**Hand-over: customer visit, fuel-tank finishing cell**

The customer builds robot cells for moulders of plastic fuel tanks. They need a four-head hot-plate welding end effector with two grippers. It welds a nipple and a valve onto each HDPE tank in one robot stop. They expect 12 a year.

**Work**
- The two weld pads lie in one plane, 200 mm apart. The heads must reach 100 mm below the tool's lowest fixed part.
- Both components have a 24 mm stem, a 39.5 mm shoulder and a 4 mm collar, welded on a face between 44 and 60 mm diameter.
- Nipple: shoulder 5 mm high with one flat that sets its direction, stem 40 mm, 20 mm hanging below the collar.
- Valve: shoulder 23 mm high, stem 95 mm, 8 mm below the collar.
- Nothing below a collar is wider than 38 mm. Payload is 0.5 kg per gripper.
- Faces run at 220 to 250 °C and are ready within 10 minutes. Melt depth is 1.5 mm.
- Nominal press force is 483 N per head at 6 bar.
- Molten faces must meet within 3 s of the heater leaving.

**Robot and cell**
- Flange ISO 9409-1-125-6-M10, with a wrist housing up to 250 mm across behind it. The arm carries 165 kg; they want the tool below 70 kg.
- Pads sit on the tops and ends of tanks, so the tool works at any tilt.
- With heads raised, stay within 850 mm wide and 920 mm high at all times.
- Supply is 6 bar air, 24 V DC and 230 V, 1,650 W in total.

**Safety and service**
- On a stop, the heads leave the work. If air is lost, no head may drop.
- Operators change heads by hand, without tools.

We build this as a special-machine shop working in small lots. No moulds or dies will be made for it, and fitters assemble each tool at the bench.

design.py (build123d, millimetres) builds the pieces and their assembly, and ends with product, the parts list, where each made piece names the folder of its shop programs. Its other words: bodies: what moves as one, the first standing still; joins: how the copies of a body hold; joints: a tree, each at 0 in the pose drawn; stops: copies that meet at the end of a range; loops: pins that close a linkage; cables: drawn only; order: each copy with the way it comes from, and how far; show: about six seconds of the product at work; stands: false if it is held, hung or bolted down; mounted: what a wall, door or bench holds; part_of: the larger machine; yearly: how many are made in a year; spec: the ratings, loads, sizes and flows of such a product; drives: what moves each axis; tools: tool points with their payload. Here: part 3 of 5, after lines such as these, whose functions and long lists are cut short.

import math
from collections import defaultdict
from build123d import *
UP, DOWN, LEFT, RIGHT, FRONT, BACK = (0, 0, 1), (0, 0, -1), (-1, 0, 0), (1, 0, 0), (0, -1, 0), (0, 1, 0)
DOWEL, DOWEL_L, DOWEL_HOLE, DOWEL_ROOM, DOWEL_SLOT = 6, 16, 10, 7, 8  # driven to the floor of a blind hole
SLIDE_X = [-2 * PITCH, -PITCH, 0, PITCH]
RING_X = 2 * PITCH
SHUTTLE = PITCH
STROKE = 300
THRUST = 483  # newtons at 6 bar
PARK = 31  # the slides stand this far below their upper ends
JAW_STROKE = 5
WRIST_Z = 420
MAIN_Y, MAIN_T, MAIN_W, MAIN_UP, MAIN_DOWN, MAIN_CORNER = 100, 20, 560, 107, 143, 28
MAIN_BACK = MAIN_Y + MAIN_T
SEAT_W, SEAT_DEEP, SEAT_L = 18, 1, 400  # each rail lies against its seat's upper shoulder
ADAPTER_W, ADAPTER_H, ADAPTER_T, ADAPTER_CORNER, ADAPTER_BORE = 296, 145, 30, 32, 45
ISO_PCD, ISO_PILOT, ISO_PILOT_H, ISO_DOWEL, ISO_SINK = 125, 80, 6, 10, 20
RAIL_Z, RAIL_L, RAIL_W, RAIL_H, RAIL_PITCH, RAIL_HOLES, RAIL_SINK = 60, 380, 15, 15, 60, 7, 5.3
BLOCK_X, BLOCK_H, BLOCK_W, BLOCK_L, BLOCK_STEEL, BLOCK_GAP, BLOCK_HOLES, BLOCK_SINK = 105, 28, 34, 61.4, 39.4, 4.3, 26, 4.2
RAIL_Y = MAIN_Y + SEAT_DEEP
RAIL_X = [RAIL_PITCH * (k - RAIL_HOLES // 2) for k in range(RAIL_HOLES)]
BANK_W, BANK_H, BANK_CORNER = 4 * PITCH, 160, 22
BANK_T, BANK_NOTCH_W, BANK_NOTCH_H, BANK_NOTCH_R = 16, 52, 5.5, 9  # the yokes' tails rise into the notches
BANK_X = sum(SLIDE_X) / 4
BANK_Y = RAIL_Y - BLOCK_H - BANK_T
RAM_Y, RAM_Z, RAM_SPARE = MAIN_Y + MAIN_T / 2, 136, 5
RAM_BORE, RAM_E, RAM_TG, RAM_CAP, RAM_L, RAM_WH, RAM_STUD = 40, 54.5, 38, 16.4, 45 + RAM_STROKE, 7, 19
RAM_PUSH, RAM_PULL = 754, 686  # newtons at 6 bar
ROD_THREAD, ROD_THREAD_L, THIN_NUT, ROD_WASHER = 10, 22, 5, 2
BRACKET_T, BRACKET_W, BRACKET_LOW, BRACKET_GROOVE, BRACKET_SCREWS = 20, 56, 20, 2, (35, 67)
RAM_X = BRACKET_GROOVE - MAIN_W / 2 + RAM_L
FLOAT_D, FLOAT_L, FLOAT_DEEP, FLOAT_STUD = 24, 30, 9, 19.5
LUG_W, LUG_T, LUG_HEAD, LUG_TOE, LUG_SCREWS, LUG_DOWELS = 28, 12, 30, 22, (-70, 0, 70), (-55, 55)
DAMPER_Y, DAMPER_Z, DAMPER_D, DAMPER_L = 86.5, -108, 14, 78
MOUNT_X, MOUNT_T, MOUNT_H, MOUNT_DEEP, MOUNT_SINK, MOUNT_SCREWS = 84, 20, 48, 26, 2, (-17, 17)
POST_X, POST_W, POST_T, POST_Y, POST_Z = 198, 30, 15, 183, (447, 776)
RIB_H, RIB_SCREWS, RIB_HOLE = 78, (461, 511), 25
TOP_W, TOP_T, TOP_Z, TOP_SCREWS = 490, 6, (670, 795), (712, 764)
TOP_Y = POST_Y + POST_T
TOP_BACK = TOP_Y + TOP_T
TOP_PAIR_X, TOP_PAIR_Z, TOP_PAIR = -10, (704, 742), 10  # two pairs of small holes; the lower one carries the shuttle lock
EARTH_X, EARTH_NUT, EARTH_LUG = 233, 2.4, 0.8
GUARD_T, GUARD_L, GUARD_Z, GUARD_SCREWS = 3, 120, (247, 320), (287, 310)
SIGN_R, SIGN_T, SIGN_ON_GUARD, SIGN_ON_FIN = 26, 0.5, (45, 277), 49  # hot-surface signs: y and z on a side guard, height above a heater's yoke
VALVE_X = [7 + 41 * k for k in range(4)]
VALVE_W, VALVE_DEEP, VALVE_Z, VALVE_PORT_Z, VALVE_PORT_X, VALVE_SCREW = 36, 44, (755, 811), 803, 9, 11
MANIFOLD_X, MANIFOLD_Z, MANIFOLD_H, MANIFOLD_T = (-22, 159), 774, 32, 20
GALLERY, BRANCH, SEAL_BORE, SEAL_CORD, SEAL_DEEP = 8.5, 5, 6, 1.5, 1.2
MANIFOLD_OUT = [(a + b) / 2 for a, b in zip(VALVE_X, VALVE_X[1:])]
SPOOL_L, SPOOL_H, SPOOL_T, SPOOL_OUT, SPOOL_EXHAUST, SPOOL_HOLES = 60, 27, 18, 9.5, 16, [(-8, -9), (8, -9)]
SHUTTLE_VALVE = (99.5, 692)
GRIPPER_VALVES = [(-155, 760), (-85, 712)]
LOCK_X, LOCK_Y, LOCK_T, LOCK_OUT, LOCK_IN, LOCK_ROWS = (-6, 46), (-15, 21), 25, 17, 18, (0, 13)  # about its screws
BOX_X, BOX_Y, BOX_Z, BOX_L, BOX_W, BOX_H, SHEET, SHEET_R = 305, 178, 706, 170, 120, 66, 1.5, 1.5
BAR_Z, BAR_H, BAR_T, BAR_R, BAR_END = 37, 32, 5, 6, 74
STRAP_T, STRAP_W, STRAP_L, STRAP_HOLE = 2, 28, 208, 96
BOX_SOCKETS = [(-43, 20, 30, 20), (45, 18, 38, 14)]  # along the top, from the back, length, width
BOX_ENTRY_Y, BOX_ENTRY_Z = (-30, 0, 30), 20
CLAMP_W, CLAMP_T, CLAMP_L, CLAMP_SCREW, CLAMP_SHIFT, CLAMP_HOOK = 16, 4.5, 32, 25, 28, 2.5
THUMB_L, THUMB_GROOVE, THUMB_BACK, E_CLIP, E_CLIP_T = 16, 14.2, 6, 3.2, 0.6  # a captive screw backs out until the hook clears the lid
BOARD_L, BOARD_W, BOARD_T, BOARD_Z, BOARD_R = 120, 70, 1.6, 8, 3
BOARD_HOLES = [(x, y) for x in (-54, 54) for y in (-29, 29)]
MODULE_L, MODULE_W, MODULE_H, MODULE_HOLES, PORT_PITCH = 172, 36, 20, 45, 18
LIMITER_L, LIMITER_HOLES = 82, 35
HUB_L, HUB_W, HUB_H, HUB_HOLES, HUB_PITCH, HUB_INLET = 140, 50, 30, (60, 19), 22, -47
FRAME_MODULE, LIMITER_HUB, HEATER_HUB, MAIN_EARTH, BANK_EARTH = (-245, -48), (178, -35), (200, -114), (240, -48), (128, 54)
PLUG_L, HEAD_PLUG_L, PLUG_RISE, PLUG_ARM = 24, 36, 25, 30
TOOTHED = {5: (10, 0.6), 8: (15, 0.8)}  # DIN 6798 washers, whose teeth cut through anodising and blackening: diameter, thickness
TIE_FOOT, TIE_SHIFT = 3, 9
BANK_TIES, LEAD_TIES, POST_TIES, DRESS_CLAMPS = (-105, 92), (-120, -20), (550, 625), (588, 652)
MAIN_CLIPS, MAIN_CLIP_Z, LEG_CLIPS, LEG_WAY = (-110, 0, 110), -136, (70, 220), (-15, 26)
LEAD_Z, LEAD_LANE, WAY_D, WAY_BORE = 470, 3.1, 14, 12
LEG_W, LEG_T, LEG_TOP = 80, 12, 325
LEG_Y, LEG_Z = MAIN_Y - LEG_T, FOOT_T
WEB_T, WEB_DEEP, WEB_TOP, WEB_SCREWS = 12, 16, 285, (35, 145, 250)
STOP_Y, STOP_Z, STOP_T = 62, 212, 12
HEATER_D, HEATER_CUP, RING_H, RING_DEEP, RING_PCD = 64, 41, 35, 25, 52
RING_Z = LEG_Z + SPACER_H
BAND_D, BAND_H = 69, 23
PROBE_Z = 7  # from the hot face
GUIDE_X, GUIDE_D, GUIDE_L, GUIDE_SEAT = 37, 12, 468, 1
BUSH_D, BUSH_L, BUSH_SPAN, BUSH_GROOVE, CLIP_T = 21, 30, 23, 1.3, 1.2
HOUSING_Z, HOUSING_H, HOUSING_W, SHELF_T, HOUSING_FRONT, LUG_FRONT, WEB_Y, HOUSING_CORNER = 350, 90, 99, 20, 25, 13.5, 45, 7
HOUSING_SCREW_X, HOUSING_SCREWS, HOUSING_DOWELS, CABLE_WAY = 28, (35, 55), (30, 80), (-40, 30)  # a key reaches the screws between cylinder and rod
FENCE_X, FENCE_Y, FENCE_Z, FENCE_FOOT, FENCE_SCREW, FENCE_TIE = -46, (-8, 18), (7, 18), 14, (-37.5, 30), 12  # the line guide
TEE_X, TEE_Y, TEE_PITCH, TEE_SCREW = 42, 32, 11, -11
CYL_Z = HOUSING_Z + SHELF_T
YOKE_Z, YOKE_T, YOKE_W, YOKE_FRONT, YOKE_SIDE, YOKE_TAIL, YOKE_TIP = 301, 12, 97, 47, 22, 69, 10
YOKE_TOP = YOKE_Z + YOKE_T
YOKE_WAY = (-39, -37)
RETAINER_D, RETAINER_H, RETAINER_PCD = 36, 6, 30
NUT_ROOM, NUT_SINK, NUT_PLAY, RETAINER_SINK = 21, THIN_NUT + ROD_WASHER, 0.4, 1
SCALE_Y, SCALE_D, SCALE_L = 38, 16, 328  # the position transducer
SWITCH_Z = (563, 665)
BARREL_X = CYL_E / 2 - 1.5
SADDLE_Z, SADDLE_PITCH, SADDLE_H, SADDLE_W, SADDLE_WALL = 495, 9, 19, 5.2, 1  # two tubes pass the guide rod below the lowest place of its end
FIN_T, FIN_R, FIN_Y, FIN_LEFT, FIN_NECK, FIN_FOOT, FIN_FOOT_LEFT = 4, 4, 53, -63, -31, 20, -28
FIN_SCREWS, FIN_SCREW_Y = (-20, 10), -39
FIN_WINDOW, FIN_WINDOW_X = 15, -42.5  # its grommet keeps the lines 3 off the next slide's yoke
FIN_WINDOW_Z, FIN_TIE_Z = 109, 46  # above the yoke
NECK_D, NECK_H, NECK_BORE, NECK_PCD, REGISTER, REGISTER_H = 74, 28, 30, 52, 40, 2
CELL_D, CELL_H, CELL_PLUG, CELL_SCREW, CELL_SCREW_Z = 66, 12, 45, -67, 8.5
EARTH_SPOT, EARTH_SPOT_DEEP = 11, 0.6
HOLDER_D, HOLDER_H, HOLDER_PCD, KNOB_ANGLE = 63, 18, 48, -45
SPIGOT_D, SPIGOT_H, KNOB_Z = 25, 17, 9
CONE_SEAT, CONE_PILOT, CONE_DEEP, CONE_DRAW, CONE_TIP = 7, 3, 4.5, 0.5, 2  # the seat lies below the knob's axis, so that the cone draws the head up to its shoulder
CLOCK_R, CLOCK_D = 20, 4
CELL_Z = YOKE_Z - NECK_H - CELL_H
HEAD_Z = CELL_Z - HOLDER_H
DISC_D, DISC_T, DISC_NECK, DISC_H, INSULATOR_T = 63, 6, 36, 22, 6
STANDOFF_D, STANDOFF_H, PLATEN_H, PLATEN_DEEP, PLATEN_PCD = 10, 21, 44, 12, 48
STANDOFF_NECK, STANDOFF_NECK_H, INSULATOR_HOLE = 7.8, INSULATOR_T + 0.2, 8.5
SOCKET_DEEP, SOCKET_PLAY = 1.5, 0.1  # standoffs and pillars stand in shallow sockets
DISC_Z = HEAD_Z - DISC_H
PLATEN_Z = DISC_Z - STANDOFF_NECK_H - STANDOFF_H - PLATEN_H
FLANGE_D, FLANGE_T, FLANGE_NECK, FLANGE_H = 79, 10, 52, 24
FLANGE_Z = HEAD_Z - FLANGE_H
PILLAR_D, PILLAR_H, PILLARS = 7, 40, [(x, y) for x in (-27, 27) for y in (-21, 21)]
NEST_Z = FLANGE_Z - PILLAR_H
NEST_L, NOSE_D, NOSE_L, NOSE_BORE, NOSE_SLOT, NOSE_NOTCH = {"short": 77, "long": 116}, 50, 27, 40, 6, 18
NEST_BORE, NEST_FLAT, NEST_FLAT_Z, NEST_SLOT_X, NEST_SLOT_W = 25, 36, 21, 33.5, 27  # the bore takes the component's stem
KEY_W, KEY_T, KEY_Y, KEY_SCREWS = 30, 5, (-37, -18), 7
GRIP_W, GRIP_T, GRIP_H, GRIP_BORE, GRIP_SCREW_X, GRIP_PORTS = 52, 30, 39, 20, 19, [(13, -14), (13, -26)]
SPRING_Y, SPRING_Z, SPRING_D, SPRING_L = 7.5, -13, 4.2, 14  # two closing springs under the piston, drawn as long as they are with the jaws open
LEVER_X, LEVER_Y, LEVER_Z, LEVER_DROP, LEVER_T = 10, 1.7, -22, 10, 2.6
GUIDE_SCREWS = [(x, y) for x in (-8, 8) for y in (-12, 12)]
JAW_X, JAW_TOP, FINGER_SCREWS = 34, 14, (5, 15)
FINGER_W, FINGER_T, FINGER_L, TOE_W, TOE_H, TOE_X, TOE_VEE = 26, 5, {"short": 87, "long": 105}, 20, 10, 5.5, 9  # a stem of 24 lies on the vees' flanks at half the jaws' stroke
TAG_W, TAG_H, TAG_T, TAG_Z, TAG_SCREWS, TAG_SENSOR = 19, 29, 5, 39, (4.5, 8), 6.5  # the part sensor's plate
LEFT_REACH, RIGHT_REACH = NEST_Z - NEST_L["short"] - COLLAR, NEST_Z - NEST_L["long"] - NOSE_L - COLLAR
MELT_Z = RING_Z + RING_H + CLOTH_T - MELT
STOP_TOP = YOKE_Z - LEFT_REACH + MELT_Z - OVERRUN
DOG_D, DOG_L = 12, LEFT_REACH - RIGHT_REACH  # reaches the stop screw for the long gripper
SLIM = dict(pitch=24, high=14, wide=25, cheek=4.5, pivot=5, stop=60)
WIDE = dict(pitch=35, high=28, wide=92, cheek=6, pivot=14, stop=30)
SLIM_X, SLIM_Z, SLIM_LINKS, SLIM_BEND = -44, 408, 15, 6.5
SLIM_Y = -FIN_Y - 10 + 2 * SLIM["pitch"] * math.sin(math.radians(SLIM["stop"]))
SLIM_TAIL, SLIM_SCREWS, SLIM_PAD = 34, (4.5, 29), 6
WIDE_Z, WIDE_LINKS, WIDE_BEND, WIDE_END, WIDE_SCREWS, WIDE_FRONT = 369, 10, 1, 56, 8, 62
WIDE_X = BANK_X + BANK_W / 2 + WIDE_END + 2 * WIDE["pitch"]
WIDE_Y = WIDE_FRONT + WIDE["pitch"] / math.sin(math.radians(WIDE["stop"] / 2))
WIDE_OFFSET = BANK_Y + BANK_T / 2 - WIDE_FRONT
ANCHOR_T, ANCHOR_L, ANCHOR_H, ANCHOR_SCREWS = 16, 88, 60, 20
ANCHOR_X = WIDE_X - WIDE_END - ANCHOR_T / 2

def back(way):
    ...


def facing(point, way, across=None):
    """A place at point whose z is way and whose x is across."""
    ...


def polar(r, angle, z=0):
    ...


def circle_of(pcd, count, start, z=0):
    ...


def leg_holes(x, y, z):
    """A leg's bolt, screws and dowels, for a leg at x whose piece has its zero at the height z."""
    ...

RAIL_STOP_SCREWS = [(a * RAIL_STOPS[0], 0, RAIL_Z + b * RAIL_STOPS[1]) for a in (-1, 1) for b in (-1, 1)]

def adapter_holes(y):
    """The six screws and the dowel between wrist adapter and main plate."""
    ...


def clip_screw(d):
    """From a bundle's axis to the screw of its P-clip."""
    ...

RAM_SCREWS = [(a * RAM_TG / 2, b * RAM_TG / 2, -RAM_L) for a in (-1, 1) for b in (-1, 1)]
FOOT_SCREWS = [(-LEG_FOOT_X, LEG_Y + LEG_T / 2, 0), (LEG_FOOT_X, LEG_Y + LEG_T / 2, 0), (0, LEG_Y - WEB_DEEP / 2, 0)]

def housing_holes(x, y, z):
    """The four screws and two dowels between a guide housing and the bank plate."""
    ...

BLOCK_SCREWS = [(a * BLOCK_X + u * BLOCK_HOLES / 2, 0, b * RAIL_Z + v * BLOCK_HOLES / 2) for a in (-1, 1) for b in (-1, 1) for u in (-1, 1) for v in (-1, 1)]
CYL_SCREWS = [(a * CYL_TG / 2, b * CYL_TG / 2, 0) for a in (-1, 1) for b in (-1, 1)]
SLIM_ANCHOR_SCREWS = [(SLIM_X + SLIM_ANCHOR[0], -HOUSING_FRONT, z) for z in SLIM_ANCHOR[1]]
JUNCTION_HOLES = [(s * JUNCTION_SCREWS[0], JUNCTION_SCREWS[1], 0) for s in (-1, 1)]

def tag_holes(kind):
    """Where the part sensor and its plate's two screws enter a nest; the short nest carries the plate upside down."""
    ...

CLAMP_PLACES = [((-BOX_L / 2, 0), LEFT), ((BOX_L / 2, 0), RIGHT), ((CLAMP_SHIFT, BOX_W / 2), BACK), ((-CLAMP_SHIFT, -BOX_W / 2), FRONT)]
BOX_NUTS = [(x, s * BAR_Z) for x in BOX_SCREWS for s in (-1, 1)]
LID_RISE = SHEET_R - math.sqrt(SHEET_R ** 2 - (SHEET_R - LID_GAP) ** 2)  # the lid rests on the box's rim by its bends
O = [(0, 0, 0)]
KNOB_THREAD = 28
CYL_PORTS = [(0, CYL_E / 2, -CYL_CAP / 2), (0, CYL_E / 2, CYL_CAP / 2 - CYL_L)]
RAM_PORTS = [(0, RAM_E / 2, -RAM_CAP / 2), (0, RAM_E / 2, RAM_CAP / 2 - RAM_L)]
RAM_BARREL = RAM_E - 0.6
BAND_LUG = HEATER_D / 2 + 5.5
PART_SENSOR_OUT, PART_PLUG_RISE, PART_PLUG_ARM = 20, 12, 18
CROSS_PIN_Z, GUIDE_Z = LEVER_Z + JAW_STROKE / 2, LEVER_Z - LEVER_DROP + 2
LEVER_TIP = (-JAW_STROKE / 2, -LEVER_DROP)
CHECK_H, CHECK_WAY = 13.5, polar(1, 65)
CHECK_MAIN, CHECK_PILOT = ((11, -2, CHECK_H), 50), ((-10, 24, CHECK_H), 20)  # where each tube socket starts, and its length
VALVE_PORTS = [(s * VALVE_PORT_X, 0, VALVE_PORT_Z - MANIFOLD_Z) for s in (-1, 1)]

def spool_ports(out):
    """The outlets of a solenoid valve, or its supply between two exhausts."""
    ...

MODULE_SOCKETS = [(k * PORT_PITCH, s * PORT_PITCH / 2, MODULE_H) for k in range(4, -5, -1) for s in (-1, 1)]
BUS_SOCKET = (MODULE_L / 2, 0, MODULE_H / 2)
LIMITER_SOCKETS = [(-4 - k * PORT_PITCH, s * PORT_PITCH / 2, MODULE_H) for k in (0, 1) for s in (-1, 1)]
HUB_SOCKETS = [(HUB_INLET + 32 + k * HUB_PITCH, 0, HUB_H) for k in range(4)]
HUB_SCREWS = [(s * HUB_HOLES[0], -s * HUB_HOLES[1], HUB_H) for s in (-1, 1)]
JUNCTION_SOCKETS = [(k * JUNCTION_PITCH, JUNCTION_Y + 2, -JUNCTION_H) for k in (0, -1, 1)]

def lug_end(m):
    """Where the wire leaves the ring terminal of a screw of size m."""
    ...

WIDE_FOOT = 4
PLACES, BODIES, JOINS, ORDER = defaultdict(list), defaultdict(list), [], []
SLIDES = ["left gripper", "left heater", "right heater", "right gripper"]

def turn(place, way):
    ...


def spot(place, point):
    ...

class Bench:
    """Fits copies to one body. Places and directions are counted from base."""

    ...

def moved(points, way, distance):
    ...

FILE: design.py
def dowels(bench, points, out):
    """Dowels that are driven to the floors of their holes."""
    return bench.put("Dowel", [facing(p, out) for p in moved(points, out, -DOWEL_HOLE)], out, DOWEL_L)


frame, bank = Bench("frame"), Bench("bank", Pos(BANK_X, BANK_Y, WRIST_Z))
main = frame.at(Pos(0, MAIN_Y, WRIST_Z))
TOP_FRONT_VALVE = facing((SHUTTLE_VALVE[0], TOP_Y, SHUTTLE_VALVE[1]), FRONT, RIGHT)
TOP_REAR_VALVES = [facing((x, TOP_BACK, z), BACK, RIGHT) for x, z in GRIPPER_VALVES]
LOCK_PLACE = facing((TOP_PAIR_X, TOP_BACK, TOP_PAIR_Z[0]), BACK, RIGHT)
RAM_PLACE = facing((RAM_X, RAM_Y, WRIST_Z + RAM_Z), RIGHT, DOWN)
THROTTLE_PLACES = [facing(spot(RAM_PLACE, port), BACK, way) for port, way in zip(RAM_PORTS, (LEFT, UP))]
RAM_SWITCHES = [facing((RAM_X - (RAM_L + s * SHUTTLE) / 2, RAM_Y, WRIST_Z + RAM_Z + RAM_BARREL / 2), LEFT, UP) for s in (-1, 1)]
BOX_PLACE = facing((BOX_X, BOX_Y, BOX_Z), RIGHT, BACK)
BANK_MODULE_PLACE = facing((BANK_X - BANK_W / 2, BANK_Y + BANK_T / 2, WRIST_Z), LEFT, UP)
FRAME_MODULE_PLACE, LIMITER_PLACE, HUB_PLACE, MAIN_EARTH_PLACE = (facing((x, MAIN_BACK, WRIST_Z + z), BACK, way) for (x, z), way in
                                                                  ((FRAME_MODULE, UP), (LIMITER_HUB, DOWN), (HEATER_HUB, RIGHT), (MAIN_EARTH, DOWN)))
FRAME_SOCKETS = MODULE_SOCKETS[:9] + MODULE_SOCKETS[-2:]
BANK_BUS_PLUG, FRAME_BUS_PLUG = BANK_MODULE_PLACE * facing(BUS_SOCKET, RIGHT, DOWN), FRAME_MODULE_PLACE * facing(BUS_SOCKET, RIGHT, UP)
HUB_PLUGS = [facing(spot(HUB_PLACE, socket), BACK, way) for socket, way in zip(HUB_SOCKETS, (DOWN, DOWN, UP, UP))]  # the two rings, then the two platens
BANK_EARTH_PLACE = facing((BANK_EARTH[0], BANK_Y, WRIST_Z + BANK_EARTH[1]), FRONT, UP)
HEAD_EARTH_PLACE = facing((0, EARTH_SPOT_DEEP - NECK_D / 2, YOKE_Z - NECK_H / 2), FRONT, LEFT)
TEE_PLACE = Pos(TEE_X, TEE_Y, HOUSING_Z + HOUSING_H)
MANIFOLD_Y = TOP_BACK + VALVE_DEEP


def fit_shuttle():
    main.put("Main plate", O)
    for z in (-RAIL_Z, RAIL_Z):
        main.put("Rail", [facing((0, SEAT_DEEP, z), FRONT, RIGHT)], FRONT)
        main.screw("M4x20", [(x, SEAT_DEEP - RAIL_H + RAIL_SINK, z) for x in RAIL_X], BACK)
        for side, way in ((-1, LEFT), (1, RIGHT)):
            frame.unit([("Rail block", facing((BANK_X + side * BLOCK_X, RAIL_Y, WRIST_Z + z), FRONT, RIGHT), "bank")], way, 200)
    main.put("Rail stop screw", [facing(p, FRONT) for p in RAIL_STOP_SCREWS], FRONT)
    for side, out in ((-1, LEFT), (1, RIGHT)):
        line = (DAMPER_Y, WRIST_Z + DAMPER_Z)
        main.put("Shuttle mount", [(side * MOUNT_X, 0, DAMPER_Z)], FRONT)
        main.screw("M6x25", [(side * MOUNT_X, MAIN_T - 6.5, DAMPER_Z + z) for z in MOUNT_SCREWS], FRONT)
        frame.put("Shock absorber", [facing((side * (SHUTTLE + LUG_W) / 2, *line), back(out))], out, 50)
        frame.put("Shock absorber nut", [facing((side * (MOUNT_X + MOUNT_T / 2), *line), out, UP)], out, 60)
    frame.put("Chain anchor", [(ANCHOR_X, MAIN_BACK, WIDE_Z)], BACK)
    main.screw("M6x25", [(ANCHOR_X, 6.5, WIDE_Z - WRIST_Z + s * ANCHOR_SCREWS) for s in (-1, 1)], BACK)


def fit_bank():
    group = bank.aside()
    plate = group.put("Bank plate", O)
    JOINS.extend([pin, *plate, "press"] for pin in dowels(group, [(0, BANK_T, z) for z in LUG_DOWELS], BACK))
    group.put("Drive lug", [(0, BANK_T, 0)], BACK)
    group.screw("M6x20", [(0, 6.5, z) for z in LUG_SCREWS], BACK)
    for piece, points, out, across in (("Bank line tie", [(x - BANK_X, BANK_T / 2, BANK_H / 2) for x in BANK_TIES], UP, BACK), ("Bank lead tie", [(x - BANK_X, 0, LEAD_Z - WRIST_Z) for x in LEAD_TIES], FRONT, UP)):
        group.put(piece, [facing(p, out, across) for p in points], out)
        group.screw("M3x10", moved(points, out, TIE_FOOT), back(out), "Countersunk")
    bank.take("bank", group, FRONT, 100)
    bank.screw("M4x16", moved(BLOCK_SCREWS, BACK, BLOCK_SINK), BACK)


def fit_shuttle_drive():
    """Cylinder, bracket and floating joint come off to the left as one, with the tool on the robot."""
    group, outer = frame.aside(), BRACKET_GROOVE - BRACKET_T - MAIN_W / 2
    cylinder, rod = group.at(RAM_PLACE), Bench("bank", RAM_PLACE, group.steps)
    barrel, _ = cylinder.unit([("Shuttle cylinder", O[0]), ("Shuttle piston", (0, 0, RAM_SPARE), "bank")])
    group.put("Cylinder bracket", [(-MAIN_W / 2, RAM_Y, WRIST_Z)], LEFT)
    cylinder.screw("M6x25", moved(RAM_SCREWS, DOWN, BRACKET_T - 6.5), UP)
    group.put("Throttle valve", THROTTLE_PLACES, BACK, 12)
    JOINS.extend([switch, barrel, "clamp"] for switch in group.put("Slot switch", RAM_SWITCHES, UP, 12))
    socket = RAM_SPARE + RAM_WH + RAM_STUD - FLOAT_DEEP
    rod.put("Rod nut", [(0, 0, socket - THIN_NUT)], UP)
    rod.put("Floating joint", [(0, 0, socket)], UP)
    rod.put("Rod nut", [(0, 0, BANK_X - LUG_W / 2 - RAM_X - THIN_NUT)], UP)
    frame.take("shuttle drive", group, LEFT, 60)
    main.screw("M8x25", [(outer + 8.5, MAIN_T / 2, z) for z in BRACKET_SCREWS], RIGHT)


def fit_electrics():
    for bench, piece, holes, sockets in ((Bench("bank", BANK_MODULE_PLACE), "Input and output module", MODULE_HOLES, MODULE_SOCKETS),
                                         (frame.at(FRAME_MODULE_PLACE), "Input and output module", MODULE_HOLES, FRAME_SOCKETS), (frame.at(LIMITER_PLACE), "Limiter hub", LIMITER_HOLES, LIMITER_SOCKETS)):
        bench.put(piece, O, UP)
        bench.screw("M4x30", [(s * holes, 0, MODULE_H) for s in (-1, 1)], DOWN)
        bench.plugs(sockets)
    Bench("bank").put("Bus plug", [BANK_BUS_PLUG], UP, 12)
    frame.put("Bus plug", [FRAME_BUS_PLUG], UP, 12)
    frame.put("Heater hub", [HUB_PLACE], BACK)
    frame.at(HUB_PLACE).screw("M4x30", moved(HUB_SCREWS, DOWN, HUB_H - MODULE_H), DOWN)
    frame.put("Hub power plug", HUB_PLUGS, BACK, 12)
    frame.earth(MAIN_EARTH_PLACE)
    Bench("bank").earth(BANK_EARTH_PLACE)
    for x in MAIN_CLIPS:
        main.clip(8, (x, MAIN_T, MAIN_CLIP_Z + clip_screw(8)), BACK, DOWN)


def fit_heating(bench, heater, band_z, face_z, side):
    """The release cloth, the band heater and the two temperature probes of a platen or ring, whose back is on that side."""
    JOINS.append([*bench.put("Release cloth", [facing((0, 0, face_z), back(side))], back(side), 10), *heater, "glue"])
    band = bench.put("Band heater", [(0, 0, band_z)], side, 50)
    bench.screw("M3x12", [(5.5, BAND_LUG, band_z + BAND_H / 2)], LEFT)
    JOINS.append([*band, *heater, "clamp"])
    for out in (LEFT, RIGHT):
        bench.put("Temperature probe", [facing((out[0] * HEATER_D / 2, 0, face_z + side[2] * PROBE_Z), out, BACK)], out, 12)


def fit_leg(side):
    group = frame.aside()
    leg = group.at(Pos(side * RING_X, 0, 0))
    bar = leg.put("Leg", [(0, LEG_Y, LEG_Z)])
    JOINS.append([*leg.put("Short line bush", [facing((LEG_WAY[0], MAIN_Y, LEG_WAY[1]), BACK)], BACK, 20), *bar, "press"])
    for z in LEG_CLIPS:
        leg.clip(8, (LEG_WAY[0] + clip_screw(8), MAIN_Y, z), BACK, LEFT)
    leg.put("Foot", O, DOWN)
    leg.screw("M6x20", FOOT_SCREWS[:2], UP, "Countersunk")
    leg.put("Leg rib", [(0, LEG_Y, LEG_Z)], FRONT)  # it is drawn down onto the foot first, so that the leg's milled end alone sets the ring square
    leg.screw("M6x20", FOOT_SCREWS[2:], UP, "Countersunk")
    leg.screw("M6x20", [(0, MAIN_Y - 6.5, z) for z in WEB_SCREWS], FRONT)
    stop = leg.aside()
    stop.put("Stop screw", [(0, STOP_Y, STOP_TOP - 4)])
    stop.put("Stop nut", [(0, STOP_Y, STOP_Z + STOP_T)], DOWN)
    leg.take(f"stop screw {side:+}", stop, UP, 80)
    leg.put("Ceramic spacer", circle_of(RING_PCD, 3, 90, LEG_Z), UP, 20)
    heater = leg.aside()
    fit_heating(heater, heater.put("Component ring", [(0, 0, RING_Z)]), RING_Z, RING_Z + RING_H, DOWN)
    leg.take(f"ring heater {side:+}", heater, UP, 40)
    leg.screw("M5x25", circle_of(RING_PCD, 3, 90), UP, "Countersunk")
    bolt, screws, pins = leg_holes(side * RING_X, LEG_Y, 0)
    JOINS.extend([pin, "Main plate-1", "press"] for pin in dowels(frame, moved(pins, BACK, LEG_T), FRONT))  # all dowels are m6 in H7, a light drive fit
    frame.take(f"leg {side:+}", group, FRONT, 200)
    frame.put("Leg bolt washer", [facing(bolt[0], FRONT)], FRONT)
    frame.put("Leg bolt", [facing(moved(bolt, FRONT, TOOTHED[8][1])[0], FRONT)], FRONT)
    frame.screw("M6x20", moved(screws, BACK, 6.5), BACK)


def fit_slide(k):
    x, name = SLIDE_X[k], SLIDES[k]
    fixed, slide = Bench("bank", Pos(x, 0, 0)), Bench(f"{name} slide", Pos(x, 0, 0))
    group = fixed.aside()
    moving = Bench(slide.body, slide.base, group.steps)
    housing = group.put("Guide housing", [(0, 0, HOUSING_Z)])
    for z, side in ((HOUSING_Z + SHELF_T / 2, DOWN), (HOUSING_Z + HOUSING_H - SHELF_T / 2, UP)):
        bushes = group.put("Ball bush", [(s * GUIDE_X, 0, z - BUSH_L / 2) for s in (-1, 1)], side, 35)
        for way in (DOWN, UP):
            clips = group.put("Circlip", [(s * GUIDE_X, 0, z + way[2] * (BUSH_SPAN / 2 - BUSH_GROOVE + CLIP_T / 2)) for s in (-1, 1)], way, 10)
            JOINS.extend([clip, bush, "snap"] for clip, bush in zip(clips, bushes))
    group.put("Line guide", [(0, 0, CYL_Z)], LEFT, 30)
    group.screw("M4x10", [(*FENCE_SCREW, CYL_Z + SHEET)], DOWN)
    group.steps.append({"put": [tie := group.copy("Strain relief tie", (0, 0, CYL_Z))], "in_place": "tied"})
    JOINS.extend([[tie, f"Line guide-{k + 1}", "tie"], [*group.put("Long line bush", [(*CABLE_WAY, HOUSING_Z + HOUSING_H)], UP, 30), *housing, "press"]])
    group.put("Pilot tee", [TEE_PLACE], UP)
    group.at(TEE_PLACE).screw("M4x30", [(TEE_SCREW, 0, MODULE_H)], DOWN)
    cylinder = Pos(0, 0, CYL_Z) * Rot(180, 0, 0)
    barrel, _ = group.unit([("Slide cylinder", cylinder), ("Slide piston", Pos(0, 0, -PARK) * cylinder, slide.body)], UP, 160)
    group.screw("M6x25", moved(CYL_SCREWS, UP, HOUSING_Z + 6.5), UP)
    for switch in group.put("Slot switch", [(BARREL_X, 0, z) for z in SWITCH_Z[:1 + ("gripper" in name)]], RIGHT, 12):
        JOINS.append([switch, barrel, "clamp"])
    JOINS.append([*group.put("Tube clip", [(BARREL_X, 0, SADDLE_Z)], RIGHT, 12), barrel, "clamp"])
    group.unit([("Transducer", (0, SCALE_Y, HOUSING_Z + HOUSING_H)), ("Transducer rod", (0, SCALE_Y, YOKE_TOP), slide.body)], UP, 480)
    moving.put("Transducer nut", [(0, SCALE_Y, YOKE_TOP)], DOWN, 20)
    moving.put("Rod retainer", [(0, 0, YOKE_TOP - RETAINER_SINK)], DOWN)
    moving.put("Rod nut", [(0, 0, YOKE_TOP - THIN_NUT)], DOWN)
    screws, pins = housing_holes(0, BANK_Y, HOUSING_Z)
    JOINS.extend([pin, "Bank plate-1", "press"] for pin in dowels(fixed, pins, FRONT))
    fixed.take(f"{name} guide", group, FRONT, 120)
    *screws, bond = moved(screws, FRONT, BANK_Y - WEB_Y)
    fixed.put("Toothed washer", [facing(bond, FRONT)], FRONT, 10)
    fixed.screw("M5x25", screws + moved([bond], FRONT, TOOTHED[5][1]), BACK)
    yoke = slide.aside()
    plate = yoke.put("Yoke", [(0, 0, YOKE_Z)])
    yoke.put("Rod washer", [(0, 0, YOKE_TOP - NUT_SINK)], UP, 20)
    JOINS.append([*yoke.put("Short line bush", [(*YOKE_WAY, YOKE_TOP)], UP, 20), *plate, "press"])
    fin = yoke.put("Outer chain bracket" if "gripper" in name else "Inner chain bracket", [(0, -FIN_Y, YOKE_TOP)], UP)
    yoke.put("Window grommet", [facing((FIN_WINDOW_X, -FIN_Y, YOKE_TOP + FIN_WINDOW_Z), BACK, RIGHT)], FRONT, 10)
    JOINS.append([*yoke.put("Head line tie", [facing((SLIM_X + 3, FIN_T - FIN_Y, YOKE_TOP + FIN_TIE_Z), BACK, RIGHT)], BACK), *fin, "glue"])
    yoke.screw("M4x12", [(u, FIN_SCREW_Y, YOKE_TOP + FIN_T) for u in FIN_SCREWS], DOWN)
    if "heater" in name:
        JOINS.append([*yoke.put("Hot sign", [facing((0, -FIN_Y, YOKE_TOP + SIGN_ON_FIN), FRONT, RIGHT)], FRONT, 10), *fin, "glue"])
        yoke.put("Head junction box", [(0, 0, YOKE_Z)], DOWN)
        yoke.screw("M4x30", moved(JUNCTION_HOLES, UP, YOKE_Z - MODULE_H), UP)
    if name == "right gripper":
        yoke.put("Stop dog", [(0, STOP_Y, YOKE_Z - DOG_L)], DOWN)
        yoke.screw("M5x16", [(0, STOP_Y, YOKE_TOP - 5.5)], DOWN)
    fixed.put("Slim chain fixed end", [(SLIM_X, SLIM_Y, SLIM_Z)], FRONT)
    fixed.screw("M3x8", [(u, SLIM_Y - SLIM["high"] / 2, z + HOUSING_Z) for u, _, z in SLIM_ANCHOR_SCREWS], BACK)
    fixed.fitting("Elbow", spot(cylinder, CYL_PORTS[1]), FRONT, RIGHT)
    port = facing(spot(cylinder, CYL_PORTS[0]), FRONT, RIGHT)
    valve, *collars = fixed.unit([("Check valve", port), *[("Check valve collar", port * facing(moved([start], CHECK_WAY, length)[0], CHECK_WAY)) for start, length in (CHECK_MAIN, CHECK_PILOT)]], FRONT, 12)
    JOINS.extend([collar, valve, "snap"] for collar in collars)
    ORDER.extend([{"group": f"{name} yoke", "steps": yoke.steps}, {"put": [f"@{name} yoke"], "path": [[0, 0, -26], [0, -200, 0]]}])
    slide.screw("M3x10", circle_of(RETAINER_PCD, 3, 90, YOKE_Z + 6), UP)
    slide.put("Guide rod", [(s * GUIDE_X, 0, YOKE_TOP - GUIDE_SEAT) for s in (-1, 1)], UP, 480)
    slide.screw("M6x16", [(s * GUIDE_X, 0, YOKE_Z + 6.5) for s in (-1, 1)], UP)
    slide.put("Head adapter", [(0, 0, CELL_Z + CELL_H)], DOWN)
    slide.earth(HEAD_EARTH_PLACE, "M5x8", "Button")
    slide.put("Load cell", [(0, 0, CELL_Z)], DOWN)
    slide.put("Cell cover screw", [facing(polar(CELL_D / 2, CELL_SCREW, CELL_Z + CELL_SCREW_Z), polar(1, CELL_SCREW))], polar(1, CELL_SCREW), 15)
    slide.screw("M5x45", circle_of(NECK_PCD, 4, 45, CELL_Z + 5.5), UP)
    slide.put("Head holder", [(0, 0, HEAD_Z)], DOWN)
    slide.screw("M5x20", circle_of(HOLDER_PCD, 4, 0, HEAD_Z + 6), UP)
    head = slide.aside()
    (fit_gripper if "gripper" in name else fit_tank_heater)(head, name)
    slide.take(f"{name} head", head, DOWN, 30)
    out = polar(1, KNOB_ANGLE)
    tip = (SPIGOT_D - CONE_SEAT + CONE_TIP) / 2 + CONE_DRAW
    slide.put("Clamp knob", [facing(polar(tip + KNOB_THREAD, KNOB_ANGLE, HEAD_Z + KNOB_Z), out)], out)
    if "heater" in name:
        box = slide.at(Pos(0, 0, YOKE_Z))
        box.put("Head power plug", [facing(JUNCTION_SOCKETS[0], DOWN)], DOWN, 12)
        box.plugs(JUNCTION_SOCKETS[1:], DOWN)
    else:
        slide.put("Part sensor plug", [facing(sensor_end(name), FRONT, LEFT)], FRONT, 12)


def head_turn(name):
    """The left platen is fitted half a turn round, and so is the right gripper."""
    return Rot(0, 0, 180 * (name in ("left heater", "right gripper")))

def fit_tank_heater(head, name):
    head = head.at(head_turn(name))
    fit_heating(head, head.put("Tank platen", [(0, 0, PLATEN_Z)]), PLATEN_Z + PLATEN_H - BAND_H - 2, PLATEN_Z, UP)
    head.put("Heater standoff", circle_of(PLATEN_PCD, 3, 90, PLATEN_Z + PLATEN_H), UP)
    head.put("Insulator", [(0, 0, DISC_Z - STANDOFF_NECK_H)], UP)
    head.put("Heater flange", [(0, 0, DISC_Z)], UP)
    head.put("Heater washer", circle_of(PLATEN_PCD, 3, 90, DISC_Z + DISC_T), UP)
    head.screw("M5x45", circle_of(PLATEN_PCD, 3, 90, DISC_Z + DISC_T + 1), DOWN)


def nest_kind(name):
    return "short" if name == "left gripper" else "long"


def sensor_end(name):
    """Where a gripper's part sensor takes its plug, counted from the slide's axis."""
    _, y, z = tag_holes(nest_kind(name))[0][0]
    return 0, y - TAG_T - PART_SENSOR_OUT, z + NEST_Z


SIDES = (Rot(0, 0, 0), Rot(0, 0, 180))


def fit_gripper(head, name):
    """Built upside down, standing on its spigot."""
    kind, top = nest_kind(name), Pos(0, 0, FLANGE_Z)
    flange = head.put("Gripper flange", [top])
    JOINS.append([*head.put("Clocking pin", [polar(CLOCK_R, KNOB_ANGLE + 180, HEAD_Z - 6)], UP), *flange, "press"])
    parts = [("Gripper body", top * head_turn(name)), ("Gripper guide", top), ("Gripper piston", top, f"{name} piston")]
    for n, side in enumerate(SIDES, 1):
        parts += [("Gripper lever", top * side * Pos(LEVER_X, LEVER_Y, LEVER_Z), f"{name} lever {n}"), ("Gripper jaw", top * side, f"{name} jaw {n}")]
    parts += [("Gripper spring", top * Pos(0, s * SPRING_Y, SPRING_Z - SPRING_L)) for s in (-1, 1)]
    unit = head.unit(parts, DOWN, 50)
    JOINS.extend([spring, unit[0], "snap"] for spring in unit[-2:])
    head.screw("M2.5x12", [(x, y, FLANGE_Z - GRIP_H + 2.7) for x, y in GUIDE_SCREWS], UP)
    head.screw("M5x25", [(s * GRIP_SCREW_X, 0, HEAD_Z - 7) for s in (-1, 1)], DOWN)
    for x, z in GRIP_PORTS:
        head.at(top * head_turn(name)).fitting("Gripper elbow", (x, -GRIP_T / 2, z), FRONT, LEFT)
    head.put("Nest pillar", [(x, y, NEST_Z - SOCKET_DEEP) for x, y in PILLARS], DOWN)
    body = head.at(Pos(0, 0, NEST_Z))
    body.put(f"{kind.title()} nest", O, DOWN)
    head.screw("M4x60", [(x, y, FLANGE_Z + FLANGE_T) for x, y in PILLARS], DOWN)
    for n, side in enumerate(SIDES, 1):
        jaw = Bench(f"{name} jaw {n}", head.base * top * side * Pos(JAW_X, 0, -JAW_TOP), head.steps)
        jaw.put(f"{kind.title()} finger", O, RIGHT)
        jaw.screw("M4x10", [(FINGER_T, 0, -z) for z in FINGER_SCREWS], LEFT)
    sensor, screws = tag_holes(kind)
    body.put("Sensor plate", [Pos(0, -NEST_FLAT, -TAG_Z) * Rot(0, 180 * (kind == "short"), 0)], FRONT)
    body.screw("M3x8", moved(screws, FRONT, TAG_T - 3), BACK)
    body.put("Part sensor", [facing(moved(sensor, FRONT, TAG_T)[0], FRONT, UP)], FRONT)
    if kind == "short":
        body.put("Nest key", [(0, 0, -NEST_L[kind])], DOWN)
        body.screw("M3x10", [(s * KEY_SCREWS, sum(KEY_Y) / 2, -NEST_L[kind]) for s in (-1, 1)], UP, "Countersunk")


def fit_solenoid_valve(bench, rear):
    bench.unit([(piece, O[0]) for piece in (("Gripper valve", "Gripper valve coil") if rear else ("Shuttle valve", "Shuttle valve coils"))], UP)
    bench.screw("M3x22", [(x, y, SPOOL_T) for x, y in SPOOL_HOLES], DOWN)
    supply, *exhausts = spool_ports(False)
    bench.put("Silencer", [facing(p, FRONT) for p in exhausts], FRONT, 12)
    bench.fitting("Elbow" if rear else "Straight fitting", supply, FRONT, UP)
    for port in spool_ports(True):
        bench.fitting("Small straight fitting" if rear else "Straight fitting", port, BACK, UP)


def fit_top():
    for side in (-1, 1):
        x = side * POST_X
        frame.put("Rear rib", [(x, MAIN_BACK, POST_Z[0])], BACK)
        frame.put("Post", [(x, POST_Y, POST_Z[0])], BACK)
        frame.screw("M6x90", [(x, TOP_Y, z) for z in RIB_SCREWS], FRONT)
    frame.put("Post line tie", [facing((POST_X, TOP_Y, z), BACK, RIGHT) for z in POST_TIES], BACK)
    frame.screw("M5x12", [(POST_X, TOP_Y + TIE_FOOT, z) for z in POST_TIES], FRONT)
    for d, heights, toward in ((20, POST_TIES, LEFT), (40, DRESS_CLAMPS, RIGHT)):
        for z in heights:
            frame.clip(d, (-POST_X, TOP_Y, z), BACK, toward)
    top = frame.aside()
    top.put("Top plate", [(0, TOP_Y, TOP_Z[0])])
    for place in TOP_REAR_VALVES[::-1]:
        fit_solenoid_valve(top.at(place), True)
    for x in VALVE_X:
        top.unit([("Slide valve", (x, TOP_BACK, MANIFOLD_Z)), ("Slide valve plug", (x, TOP_BACK, VALVE_Z[1]))], BACK)
        for piece, (u, _, z) in zip(("Elbow", "Restrictor"), VALVE_PORTS):
            top.fitting(piece, (x + u, TOP_BACK, MANIFOLD_Z + z), FRONT, DOWN)
    manifold = top.at(Pos(0, MANIFOLD_Y, MANIFOLD_Z))
    manifold.put("Valve seal", [facing((x, -SEAL_DEEP / 2, 0), BACK) for x in VALVE_X], BACK, 10)
    manifold.put("Air manifold", [(MANIFOLD_X[0], 0, 0)], BACK)
    manifold.screw("M4x70", [(x, MANIFOLD_T, s * VALVE_SCREW) for x in VALVE_X for s in (-1, 1)], FRONT)
    manifold.fitting("Air inlet", (MANIFOLD_X[0], MANIFOLD_T / 2, 0), LEFT, BACK)
    manifold.fitting("Gallery plug", (MANIFOLD_X[1], MANIFOLD_T / 2, 0), RIGHT)
    for x in MANIFOLD_OUT:
        manifold.fitting("Straight fitting", (x, MANIFOLD_T / 2, -MANIFOLD_H / 2), DOWN)
    fit_solenoid_valve(top.at(TOP_FRONT_VALVE), False)
    top.put("Shuttle lock valve", [LOCK_PLACE], BACK)
    top.at(LOCK_PLACE).screw("M3x30", [(0, s * TOP_PAIR, LOCK_T) for s in (-1, 1)], DOWN)
    earth = (EARTH_X, TOP_Y + TOP_T / 2, TOP_Z[1])
    top.put("Earth nut", [earth], UP)
    top.put("Earth lug", [facing(moved([earth], UP, EARTH_NUT)[0], UP, BACK)], UP)
    top.put("Earth nut", moved([earth], UP, EARTH_NUT + EARTH_LUG), UP)
    top.screw("M3x16", moved([earth], UP, 8), DOWN)
    frame.take("valve plate", top, BACK, 120)
    frame.screw("M6x20", [(s * POST_X, TOP_BACK, z) for s in (-1, 1) for z in TOP_SCREWS], FRONT)


def fit_box():
    group = frame.aside()
    box = group.at(BOX_PLACE)
    shell = box.put("Sensor box", O)
    pressed = box.put("Bar nut", [(x, y, SHEET) for x, y in BOX_NUTS], UP, 80) + box.put("Board standoff", [(x, y, 0) for x, y in BOARD_HOLES], DOWN, 20)
    for point, out in CLAMP_PLACES:
        pressed += box.put("Clamp nut", [facing(moved([(*point, BOX_H - CLAMP_SCREW)], out, -SHEET)[0], back(out))], back(out), 10)
    JOINS.extend([nut, *shell, "press"] for nut in pressed)
    for y, piece in zip(BOX_ENTRY_Y, ("Cable gland", "Bus socket", "Cable gland")):
        box.put(piece, [facing((BOX_L / 2, y, BOX_ENTRY_Z), RIGHT, UP)], RIGHT, 20)
        box.put("Gland nut", [facing((BOX_L / 2 - SHEET, y, BOX_ENTRY_Z), LEFT, UP)], LEFT, 12)
    box.put("Supply board", [(0, 0, BOARD_Z)], UP, 80)
    box.screw("M3x6", [(x, y, BOARD_Z + BOARD_T) for x, y in BOARD_HOLES], DOWN, "Button")
    for (x, z, *_), piece in zip(BOX_SOCKETS, ("Service socket", "Teach socket")):
        JOINS.append([*box.put(piece, [facing((x, BOX_W / 2, z), BACK, RIGHT)], BACK, 20), *shell, "snap"])
    box.put("Box strap", [(0, s * BAR_Z, -STRAP_T) for s in (-1, 1)], DOWN)
    group.put("Outrigger bar", [(POST_X, POST_Y, BOX_Z + s * BAR_Z) for s in (-1, 1)], LEFT)
    box.screw("M5x12", [(x, y, -STRAP_T - BAR_T) for x, y in BOX_NUTS], UP)
    slackened = {}
    for point, out in CLAMP_PLACES:
        clamp = box.at(facing((*point, BOX_H - CLAMP_SCREW), out, UP))
        parts = clamp.put("Lid clamp", O, UP, 20) + clamp.put("Thumb screw", [(0, 0, CLAMP_T)], UP, 25) + clamp.put("E-clip", [Pos(0, 0, CLAMP_T - THUMB_GROOVE - E_CLIP_T) * SIDES[1]], RIGHT, 8)
        JOINS.append([parts[2], parts[1], "snap"])
        slackened |= dict.fromkeys(parts, turn(clamp.base, (0, 0, THUMB_BACK)))
    box.put("Box lid", [Pos(0, 0, BOX_H + LID_RISE + SHEET) * Rot(180, 0, 0)], UP)
    box.steps[-1]["aside"] = slackened
    frame.take("sensor box", group, FRONT, 150)
    frame.screw("M6x16", [(POST_X, POST_Y - BAR_T, BOX_Z + s * BAR_Z) for s in (-1, 1)], BACK)


def fit_wrist():
    """The adapter is screwed to the robot's flange first. The arm then sets it on the tool, whose screws go in beside the wrist."""
    screws, dowel = adapter_holes(MAIN_T)
    JOINS.append([*dowels(main, dowel, BACK), "Main plate-1", "press"])
    group = frame.aside()
    adapter = group.at(facing((0, MAIN_BACK, WRIST_Z), BACK, LEFT))
    disc = adapter.put("Wrist adapter", O)
    JOINS.append([*adapter.put("Wrist dowel", [polar(ISO_PCD / 2, 90, ADAPTER_T - 11)], UP), *disc, "press"])
    adapter.put("Wrist screw", [facing(p, DOWN) for p in circle_of(ISO_PCD, 6, 0, ISO_SINK)], DOWN, 50)
    frame.take("wrist adapter", group, BACK, 60)
    main.screw("M8x35", moved(screws, BACK, ADAPTER_T - 8.5), FRONT)


def chain_turns(chain, links, start):
    """The angle at each pin of a chain whose bend begins so many pitches from its fixed end."""
    end = start + 180 / chain["stop"]
    return [chain["stop"] * max(0, min(k + 0.5, end) - max(k - 0.5, start)) for k in range(links + 1)]


def chain_places(chain, links, start, base):
    """The places of a chain's links and, last, of its moving end."""
    places = []
    for angle in chain_turns(chain, links, start):
        places.append((places[-1] * Pos(0, 0, chain["pitch"]) if places else base) * Rot(angle, 0, 0))
    return places


# name: links, their count, where the bend begins, the fixed end's place, the bodies at its ends, the joint that rolls it, its way, the pins left to find their own angle
CHAINS = {f"{name} chain": (SLIM, SLIM_LINKS, SLIM_BEND, Pos(x + SLIM_X, SLIM_Y, SLIM_Z), "bank", f"{name} slide", f"{name} lift", -1, (0, 11)) for name, x in zip(SLIDES, SLIDE_X)}
CHAINS["shuttle chain"] = (WIDE, WIDE_LINKS, WIDE_BEND, facing((WIDE_X, WIDE_Y, WIDE_Z), RIGHT, DOWN), "frame", "bank", "shuttle", 1, (0, 5))
LINKS = {name: chain_places(*data[:4]) for name, data in CHAINS.items()}


def fit_chain(name):
    chain, _, _, base, fixed, moving, *_ = CHAINS[name]
    *links, last = LINKS[name]
    end, size = Bench(moving, last), "Slim" if chain is SLIM else "Wide"
    end.put(f"{size} chain moving end", O, BACK)
    if chain is SLIM:
        end.screw("M3x10", [(s * SLIM_SCREWS[0], SLIM_PAD - 10, SLIM_SCREWS[1]) for s in (-1, 1)], FRONT)
    else:
        Bench(fixed, base).put("Wide chain fixed end", O, UP)
        for bench, way in ((end, 1), (Bench(fixed, base), -1)):
            bench.screw("M5x16", [(s * WIDE_SCREWS, -WIDE_OFFSET, way * (WIDE_END - WIDE_FOOT)) for s in (-1, 1)], (0, 0, way), "Countersunk")
    for k, place in enumerate(links, 1):  # each link's cheeks are sprung over the pins of the next
        ORDER.append({"put": [frame.copy(f"{size} chain link", place, f"{name} link {k}")], "in_place": "opened"})


fit_shuttle()
fit_bank()
fit_electrics()
fit_shuttle_drive()
for side in (-1, 1):
    fit_leg(side)
fit_top()
fit_box()
for k in range(len(SLIDES)):
    fit_slide(k)
for name in CHAINS:
    fit_chain(name)
for side, out in ((-1, LEFT), (1, RIGHT)):
    guard = frame.put("Side guard", [facing((side * (MAIN_W + GUARD_T) / 2 - GUARD_T / 2, MAIN_BACK - GUARD_L, GUARD_Z[0]), RIGHT, BACK)], out)
    frame.screw("M5x12", [(side * (MAIN_W / 2 + GUARD_T), MAIN_Y + MAIN_T / 2, z) for z in GUARD_SCREWS], back(out))
    JOINS.append([*frame.put("Hot sign", [facing((side * (MAIN_W / 2 + GUARD_T), *SIGN_ON_GUARD), out, (0, side, 0))], out, 10), *guard, "glue"])
fit_wrist()


# ---------------------------------------------------------------- motion

# The long gripper is parked before the bank moves.
# Melt depth: a slide's load cell marks the first touch, its transducer counts 1.5 mm from there, and its valve then drops to soak pressure.
# The thrust so stays on the slide's axis; the stop screw behind it is reached only if that fails, or if the nest is empty.
# Shuttle: the loaded bank of 31 kg weighs 304 N, 44% of the cylinder's pull, so it works at any tilt. The throttle valves set 400 mm/s.
# Straight down, an absorber takes 2.5 J + (754 + 304) N x 14 mm = 17.3 J of its 30.
PARKED = {"right gripper lift": -PARK}
JOINTS = [{"name": "shuttle", "type": "slide", "on": "frame", "moves": "bank", "at": [BANK_X, RAIL_Y - RAIL_H / 2, WRIST_Z], "axis": RIGHT, "range": [0, SHUTTLE], "after": PARKED}]
DRIVES = [{"joint": "shuttle", "by": ["Shuttle cylinder-1", "Shuttle piston-1"], "rated": RAM_PULL, "peak": RAM_PUSH, "speed": 400, "brake": True}]  # the lock valve holds it, not a friction brake
LOOPS = []
for k, (name, x) in enumerate(zip(SLIDES, SLIDE_X), 1):
    JOINTS.append({"name": f"{name} lift", "type": "slide", "on": "bank", "moves": f"{name} slide", "at": [x, 0, CYL_Z], "axis": DOWN, "range": [-PARK, STROKE - PARK],
                   **({"after": {**PARKED, "shuttle": SHUTTLE}} if k == 1 else {})})
    DRIVES.append({"joint": f"{name} lift", "by": [f"Slide cylinder-{k}", f"Slide piston-{k}"], "rated": 415, "peak": THRUST, "speed": 400, "brake": True})  # a pilot check valve holds it, not a friction brake
for k, (name, x) in enumerate(((SLIDES[0], SLIDE_X[0]), (SLIDES[3], SLIDE_X[3])), 1):
    slide, piston = f"{name} slide", f"{name} piston"
    JOINTS.append({"name": f"{name} opening", "type": "slide", "on": slide, "moves": piston, "at": [x, 0, FLANGE_Z - 5], "axis": DOWN, "range": [0, JAW_STROKE]})
    DRIVES.append({"joint": f"{name} opening", "by": [f"Gripper body-{k}", f"Gripper piston-{k}"], "rated": 158, "peak": 188, "speed": 50})
    for n, side in ((1, 1), (2, -1)):
        lever, jaw, y, z = f"{name} lever {n}", f"{name} jaw {n}", side * LEVER_Y, FLANGE_Z + LEVER_Z
        tip = [x + side * (LEVER_X + LEVER_TIP[0]), y, z + LEVER_TIP[1]]
        JOINTS.append({"name": lever, "type": "hinge", "on": slide, "moves": lever, "at": [x + side * LEVER_X, y, z], "axis": [0, -side, 0], "range": [0, 28.1]})
        JOINTS.append({"name": jaw, "type": "slide", "on": slide, "moves": jaw, "at": tip, "axis": [side, 0, 0], "range": [0, JAW_STROKE]})
        LOOPS.append({"between": [lever, piston], "type": "slot", "at": [x, y, FLANGE_Z + CROSS_PIN_Z], "axis": BACK, "along": [-side * LEVER_X, 0, JAW_STROKE / 2]})
        LOOPS.append({"between": [jaw, lever], "type": "slot", "at": tip, "axis": BACK, "along": UP})
for name, (chain, count, start, base, fixed, moving, *_) in CHAINS.items():
    # each pin turns between the link's two stops, with a few degrees of play; the stops themselves are left out
    for k, (place, angle) in enumerate(zip(LINKS[name], chain_turns(chain, count, start))):
        pivot = {"at": spot(place, O[0]), "axis": turn(base, RIGHT)}
        if k < count:
            JOINTS.append({"name": f"{name} pin {k}", "type": "hinge", "on": f"{name} link {k}" if k else fixed, "moves": f"{name} link {k + 1}", **pivot,
                           "range": [-angle - (4 if k else 1), chain["stop"] - angle + 4], "limp": True})
        else:
            LOOPS.append({"between": [f"{name} link {k}", moving], **pivot})


def show(moves):
    steps, now = [], defaultdict(float)
    for goal, seconds in moves:
        rolling = [(name, *CHAINS[name]) for name in CHAINS if CHAINS[name][6] in goal]
        stops = {1.0}
        for _, chain, count, start, _, _, _, joint, way, _ in rolling:
            for k in range(count):
                part = (way * 2 * chain["pitch"] * (k + 0.5 - start) - now[joint]) / (goal[joint] - now[joint])
                stops |= {round(part, 4)} if 0.001 < part < 0.999 else set()
        stops = sorted(stops)
        for before, part in zip([0, *stops], stops):
            move = {joint: round(now[joint] + (value - now[joint]) * part, 3) for joint, value in goal.items()}
            for name, chain, count, start, _, _, _, joint, way, free in rolling:
                drawn, rolled = chain_turns(chain, count, start), chain_turns(chain, count, start + way * move[joint] / (2 * chain["pitch"]))
                move |= {f"{name} pin {k}": round(rolled[k] - drawn[k], 3) for k in range(count) if k not in free}
            steps.append({"move": move, "seconds": round(seconds * (part - before), 3), "steady": True})
        now |= goal
    return steps


PAD_Z = PLATEN_Z - 240
CYCLE = [
    ({"left gripper opening": JAW_STROKE, "right gripper opening": JAW_STROKE}, 0.2),
    ({"left gripper opening": 0, "right gripper opening": 0, **PARKED}, 0.3),  # both components are gripped
    ({"left gripper lift": LEFT_REACH - MELT_Z, "left heater lift": PLATEN_Z - PAD_Z}, 0.9),  # first component and pad melt
    ({"left gripper lift": 0, "left heater lift": 0}, 0.7),
    ({"shuttle": SHUTTLE}, 0.5),
    ({"left gripper lift": LEFT_REACH - PAD_Z, "right heater lift": PLATEN_Z - PAD_Z, "right gripper lift": RIGHT_REACH - MELT_Z}, 0.9),  # first weld; the second pair melts
    ({"left gripper opening": JAW_STROKE}, 0.2),
    ({"left gripper lift": 0, "right heater lift": 0, **PARKED}, 0.7),
    ({"shuttle": 0}, 0.5),
    ({"right gripper lift": RIGHT_REACH - PAD_Z}, 0.6),  # second weld
    ({"right gripper opening": JAW_STROKE}, 0.2),
    ({"right gripper lift": 0}, 0.5),
    ({"left gripper opening": 0, "right gripper opening": 0}, 0.2),
]


# ---------------------------------------------------------------- tubes and cables
#
# The dress pack is clipped to the left post. It ends at the air inlet, the bus socket, the heater hub and the limiter hub;
# controller, relays, limiters, mains fuses, the 30 mA residual-current breaker and the two-channel exhaust valve stay in the cell's cabinet.
#   Air, 6 bar: inlet, manifold, 4 slide valves and 3 solenoid valves; 6 mm tubes to the five cylinders, 4 mm tubes to the two grippers.
#       Each slide's upper line passes a tee, which feeds its check valve's pilot. The shuttle's lines pass the lock valve and the throttle valves.
#       Each slide's lower line starts at a one-way restrictor, which also works without current.
#   24 V sensor rail, 0.6 A, fuse F1 of 1 A on the supply board: both I/O modules, each by a trunk that also carries the CAN pair.
#       Bank module, a lead and a port each: 4 position transducers, 6 slot switches, 4 load cells, 2 part sensors, and the platens' 2 control Pt100.
#       Frame module: 2 shuttle switches, and the rings' 2 control Pt100.
#   24 V valve rail, 0.9 A, fuse F2 of 1.5 A and the force-guided stop relays K1 and K2 in series: frame module outputs, 7 valves of 3 W, a lead each.
#       Either channel of the cell's stop circuit drops the rail. The slide valves spring over and lift all four heads off the work, the shuttle's
#       valve vents and its lock valve shuts, and the grippers' valves spring back to grip. Two seconds later the cell vents the supply;
#       the check valves, whose pilots are then vented, hold the slides up. Each check valve, and the lock valve, has a release button.
#   230 V, 4 channels of 1.8 A from the cabinet's relays and contactor: heater hub, then one cable with an earth core to each band heater of 400 W.
#       The controller never closes more than three of the four heater relays at once.
#       A platen's is a flat chain cable 3G0.75 as far as its junction box; heater and probes are unplugged there, and a gripper at its sensor and elbows.
#       Each heater's second Pt100 passes no module: it is wired through the limiter hub to a limiter that opens the contactor at 260 C.
#       Earth wires go from the hub to the main plate, the top plate and the bank plate, and from each junction box to its head adapter.
#       Toothed washers bond the legs and the guide housings; all threads are left bare.

CABLES = []
AIR, LEAD, EARTH, BRAID = "clear", "black rubber", "green plastic", "light grey glass fibre"  # heater and Pt100 leads have a glass braid for 350 C
LANE, LAYER, THIN_ROW = 6.5, 7.3, 4.75
SENSOR_LEAD, FLAT_CABLE = 2.5, 2.7  # the slim chain bends them at 8.3 and 7.7 times their thickness; all cores in it are insulated for 300 V
LOOP_Y, LOOP_RISE = FLANGE_D / 2 + 2.5, 19  # the right gripper's tubes lie close behind its flange, 10 off the leg's rib
SLIM_LANES = {"gripper": (-6, -3.3, 0.6, 5), "heater": (-6, -3.4, -0.8, 4.2)}
RISER_X, RISER_Y, RISER_TOP, BANK_TOP = 170, 226, 660, WRIST_Z + BANK_H / 2 + 7
LEAD_Y, BAND_CAP = BANK_Y - TIE_FOOT - 2.5, BAND_D / 2 + 5


def run(body, d, *corners):
    """The points of a line that passes the corners in bends of three diameters' radius."""
    corners = [Vector(c) for c in corners]
    ways = [(b - a).normalized() for a, b in zip(corners, corners[1:])]
    points = [(corners[0], ways[0])]
    for corner, before, after in zip(corners[1:], ways, ways[1:]):
        reach = 3 * d * math.tan(math.radians(before.get_angle(after) / 2))
        points += [(corner - before * reach, before), (corner + after * reach, after)]
    points.append((corners[-1], ways[-1]))
    apart = [points[0]] + [b for a, b in zip(points, points[1:]) if (b[0] - a[0]).length > 0.5]
    return [[body, [round(v, 2) for v in point], [round(v, 3) for v in way]] for point, way in apart]


def through(name, across, layer=0):
    """One point in each link of a chain."""
    middle = (across, layer, CHAINS[name][0]["pitch"] / 2)
    return [[f"{name} link {k}", spot(place, middle), turn(place, UP)] for k, place in enumerate(LINKS[name][:-1], 1)]


def cable(d, finish, *runs):
    CABLES.append({"d": d, "finish": finish, "through": [point for part in runs for point in part]})


def riser(row, layer):
    """A lane's way down behind the right post."""
    x, y = RISER_X + LANE * row, RISER_Y + LAYER * layer
    return [(x, y, RISER_TOP + LANE * row), (x, y, POST_Z[0] + 45)]


def across_shuttle(d, row, layer, before, after):
    """From the frame's corners before, through one of the wide chain's 6 rows and 3 layers, along the bank's top edge to the corners after."""
    side, z, inset = LAYER * (layer - 1), WIDE_Z - 36 + LANE * row, WIDE_END - 7.5 - LANE * row
    fixed, moving = (WIDE_X - inset, WIDE_Y + side), (BANK_X + BANK_W / 2 + WIDE_END - inset, WIDE_FRONT - side)
    return (run("frame", d, *before, (*fixed, WIDE_Z + 56), (*fixed, z), (WIDE_X, fixed[1], z)) + through("shuttle chain", WIDE_Z - z, side)
            + run("bank", d, (moving[0] + inset, moving[1], z), (*moving, z), (*moving, BANK_TOP + LANE * row), *after))


def bank_lane(x, row, layer):
    return x, WIDE_FRONT - LAYER * (layer - 1), BANK_TOP + LANE * row


def in_way(way, lane):
    """Where one of a slide's four lanes passes the bush at way."""
    return way[0] + (2.5 if lane > 1 else -2.5), way[1] + (2.5 if lane % 2 else -2.5)


def over_housing(k, lane, z):
    return moved([(*in_way(CABLE_WAY, lane), z)], RIGHT, SLIDE_X[k])[0]


def slim_lane(k, lane):
    return SLIM_LANES[SLIDES[k].split()[1]][lane]


def into_housing(k, lane):
    """Down through a guide housing's bush, along the line guide and up into the slim chain."""
    (u, v), inside = in_way(CABLE_WAY, lane), SLIM_X + slim_lane(k, lane)
    fence, low = FENCE_X - (2.3 if lane > 1 else 6), CYL_Z + sum(FENCE_Z) / 2 + (-2.2 if lane % 2 else 2.2)
    return moved([(u, v, HOUSING_Z + HOUSING_H - SHELF_T - 4), (fence, v, low + 17), (fence, v, low), (max(fence, SLIM_X - 6), SLIM_Y, low), (inside, SLIM_Y, SLIM_Z - 3), (inside, SLIM_Y, SLIM_Z + 2)], RIGHT, SLIDE_X[k])


def from_frame(d, row, layer, before, k, lane):
    """From the frame's corners before, through the wide chain, to a slide's slim chain."""
    top = over_housing(k, lane, BANK_TOP + LANE * row)
    return across_shuttle(d, row, layer, before, [bank_lane(top[0], row, layer), top, *into_housing(k, lane)])


def to_head(k, lane, d, *corners):
    """Through the slim chain, the bracket's window and the yoke's bush, to corners that are counted from the slide's axis."""
    x, front, window, way = SLIM_X + slim_lane(k, lane), -FIN_Y - 10, YOKE_TOP + FIN_WINDOW_Z, in_way(YOKE_WAY, lane)
    u, v = in_way((FIN_WINDOW_X, 0), lane)
    down = [((x + u) / 2, front + v / 2, window + 16), (u, front + v, window + v), (u, front + 24.5 + v, window + v), (x + 3, front + 24.5, YOKE_TOP + FIN_TIE_Z + 15), (x + 3, front + 24.5, YOKE_TOP + 25),
            (*way, YOKE_TOP + 3), (*way, corners[0][2])]
    return through(f"{SLIDES[k]} chain", slim_lane(k, lane)) + run(f"{SLIDES[k]} slide", d, *moved([*down, *corners], RIGHT, SLIDE_X[k]))


def on_head(k, d, finish, *corners):
    cable(d, finish, run(f"{SLIDES[k]} slide", d, *moved(corners, RIGHT, SLIDE_X[k])))


def plug_ends(place, sockets):
    return [spot(place, p) for p in moved(sockets, UP, PLUG_L)]


def plug_arm(place, far=0):
    return spot(place, (PLUG_ARM + far, 0, PLUG_RISE))


def earth_end(place, far=0):
    x, y, z = lug_end(5)
    return spot(place, (x + far, y, z + TOOTHED[5][1]))


BANK_PORTS = list(enumerate(plug_ends(BANK_MODULE_PLACE, MODULE_SOCKETS)))
FRAME_PORTS, LIMITER_PORTS = plug_ends(FRAME_MODULE_PLACE, FRAME_SOCKETS), plug_ends(LIMITER_PLACE, LIMITER_SOCKETS)
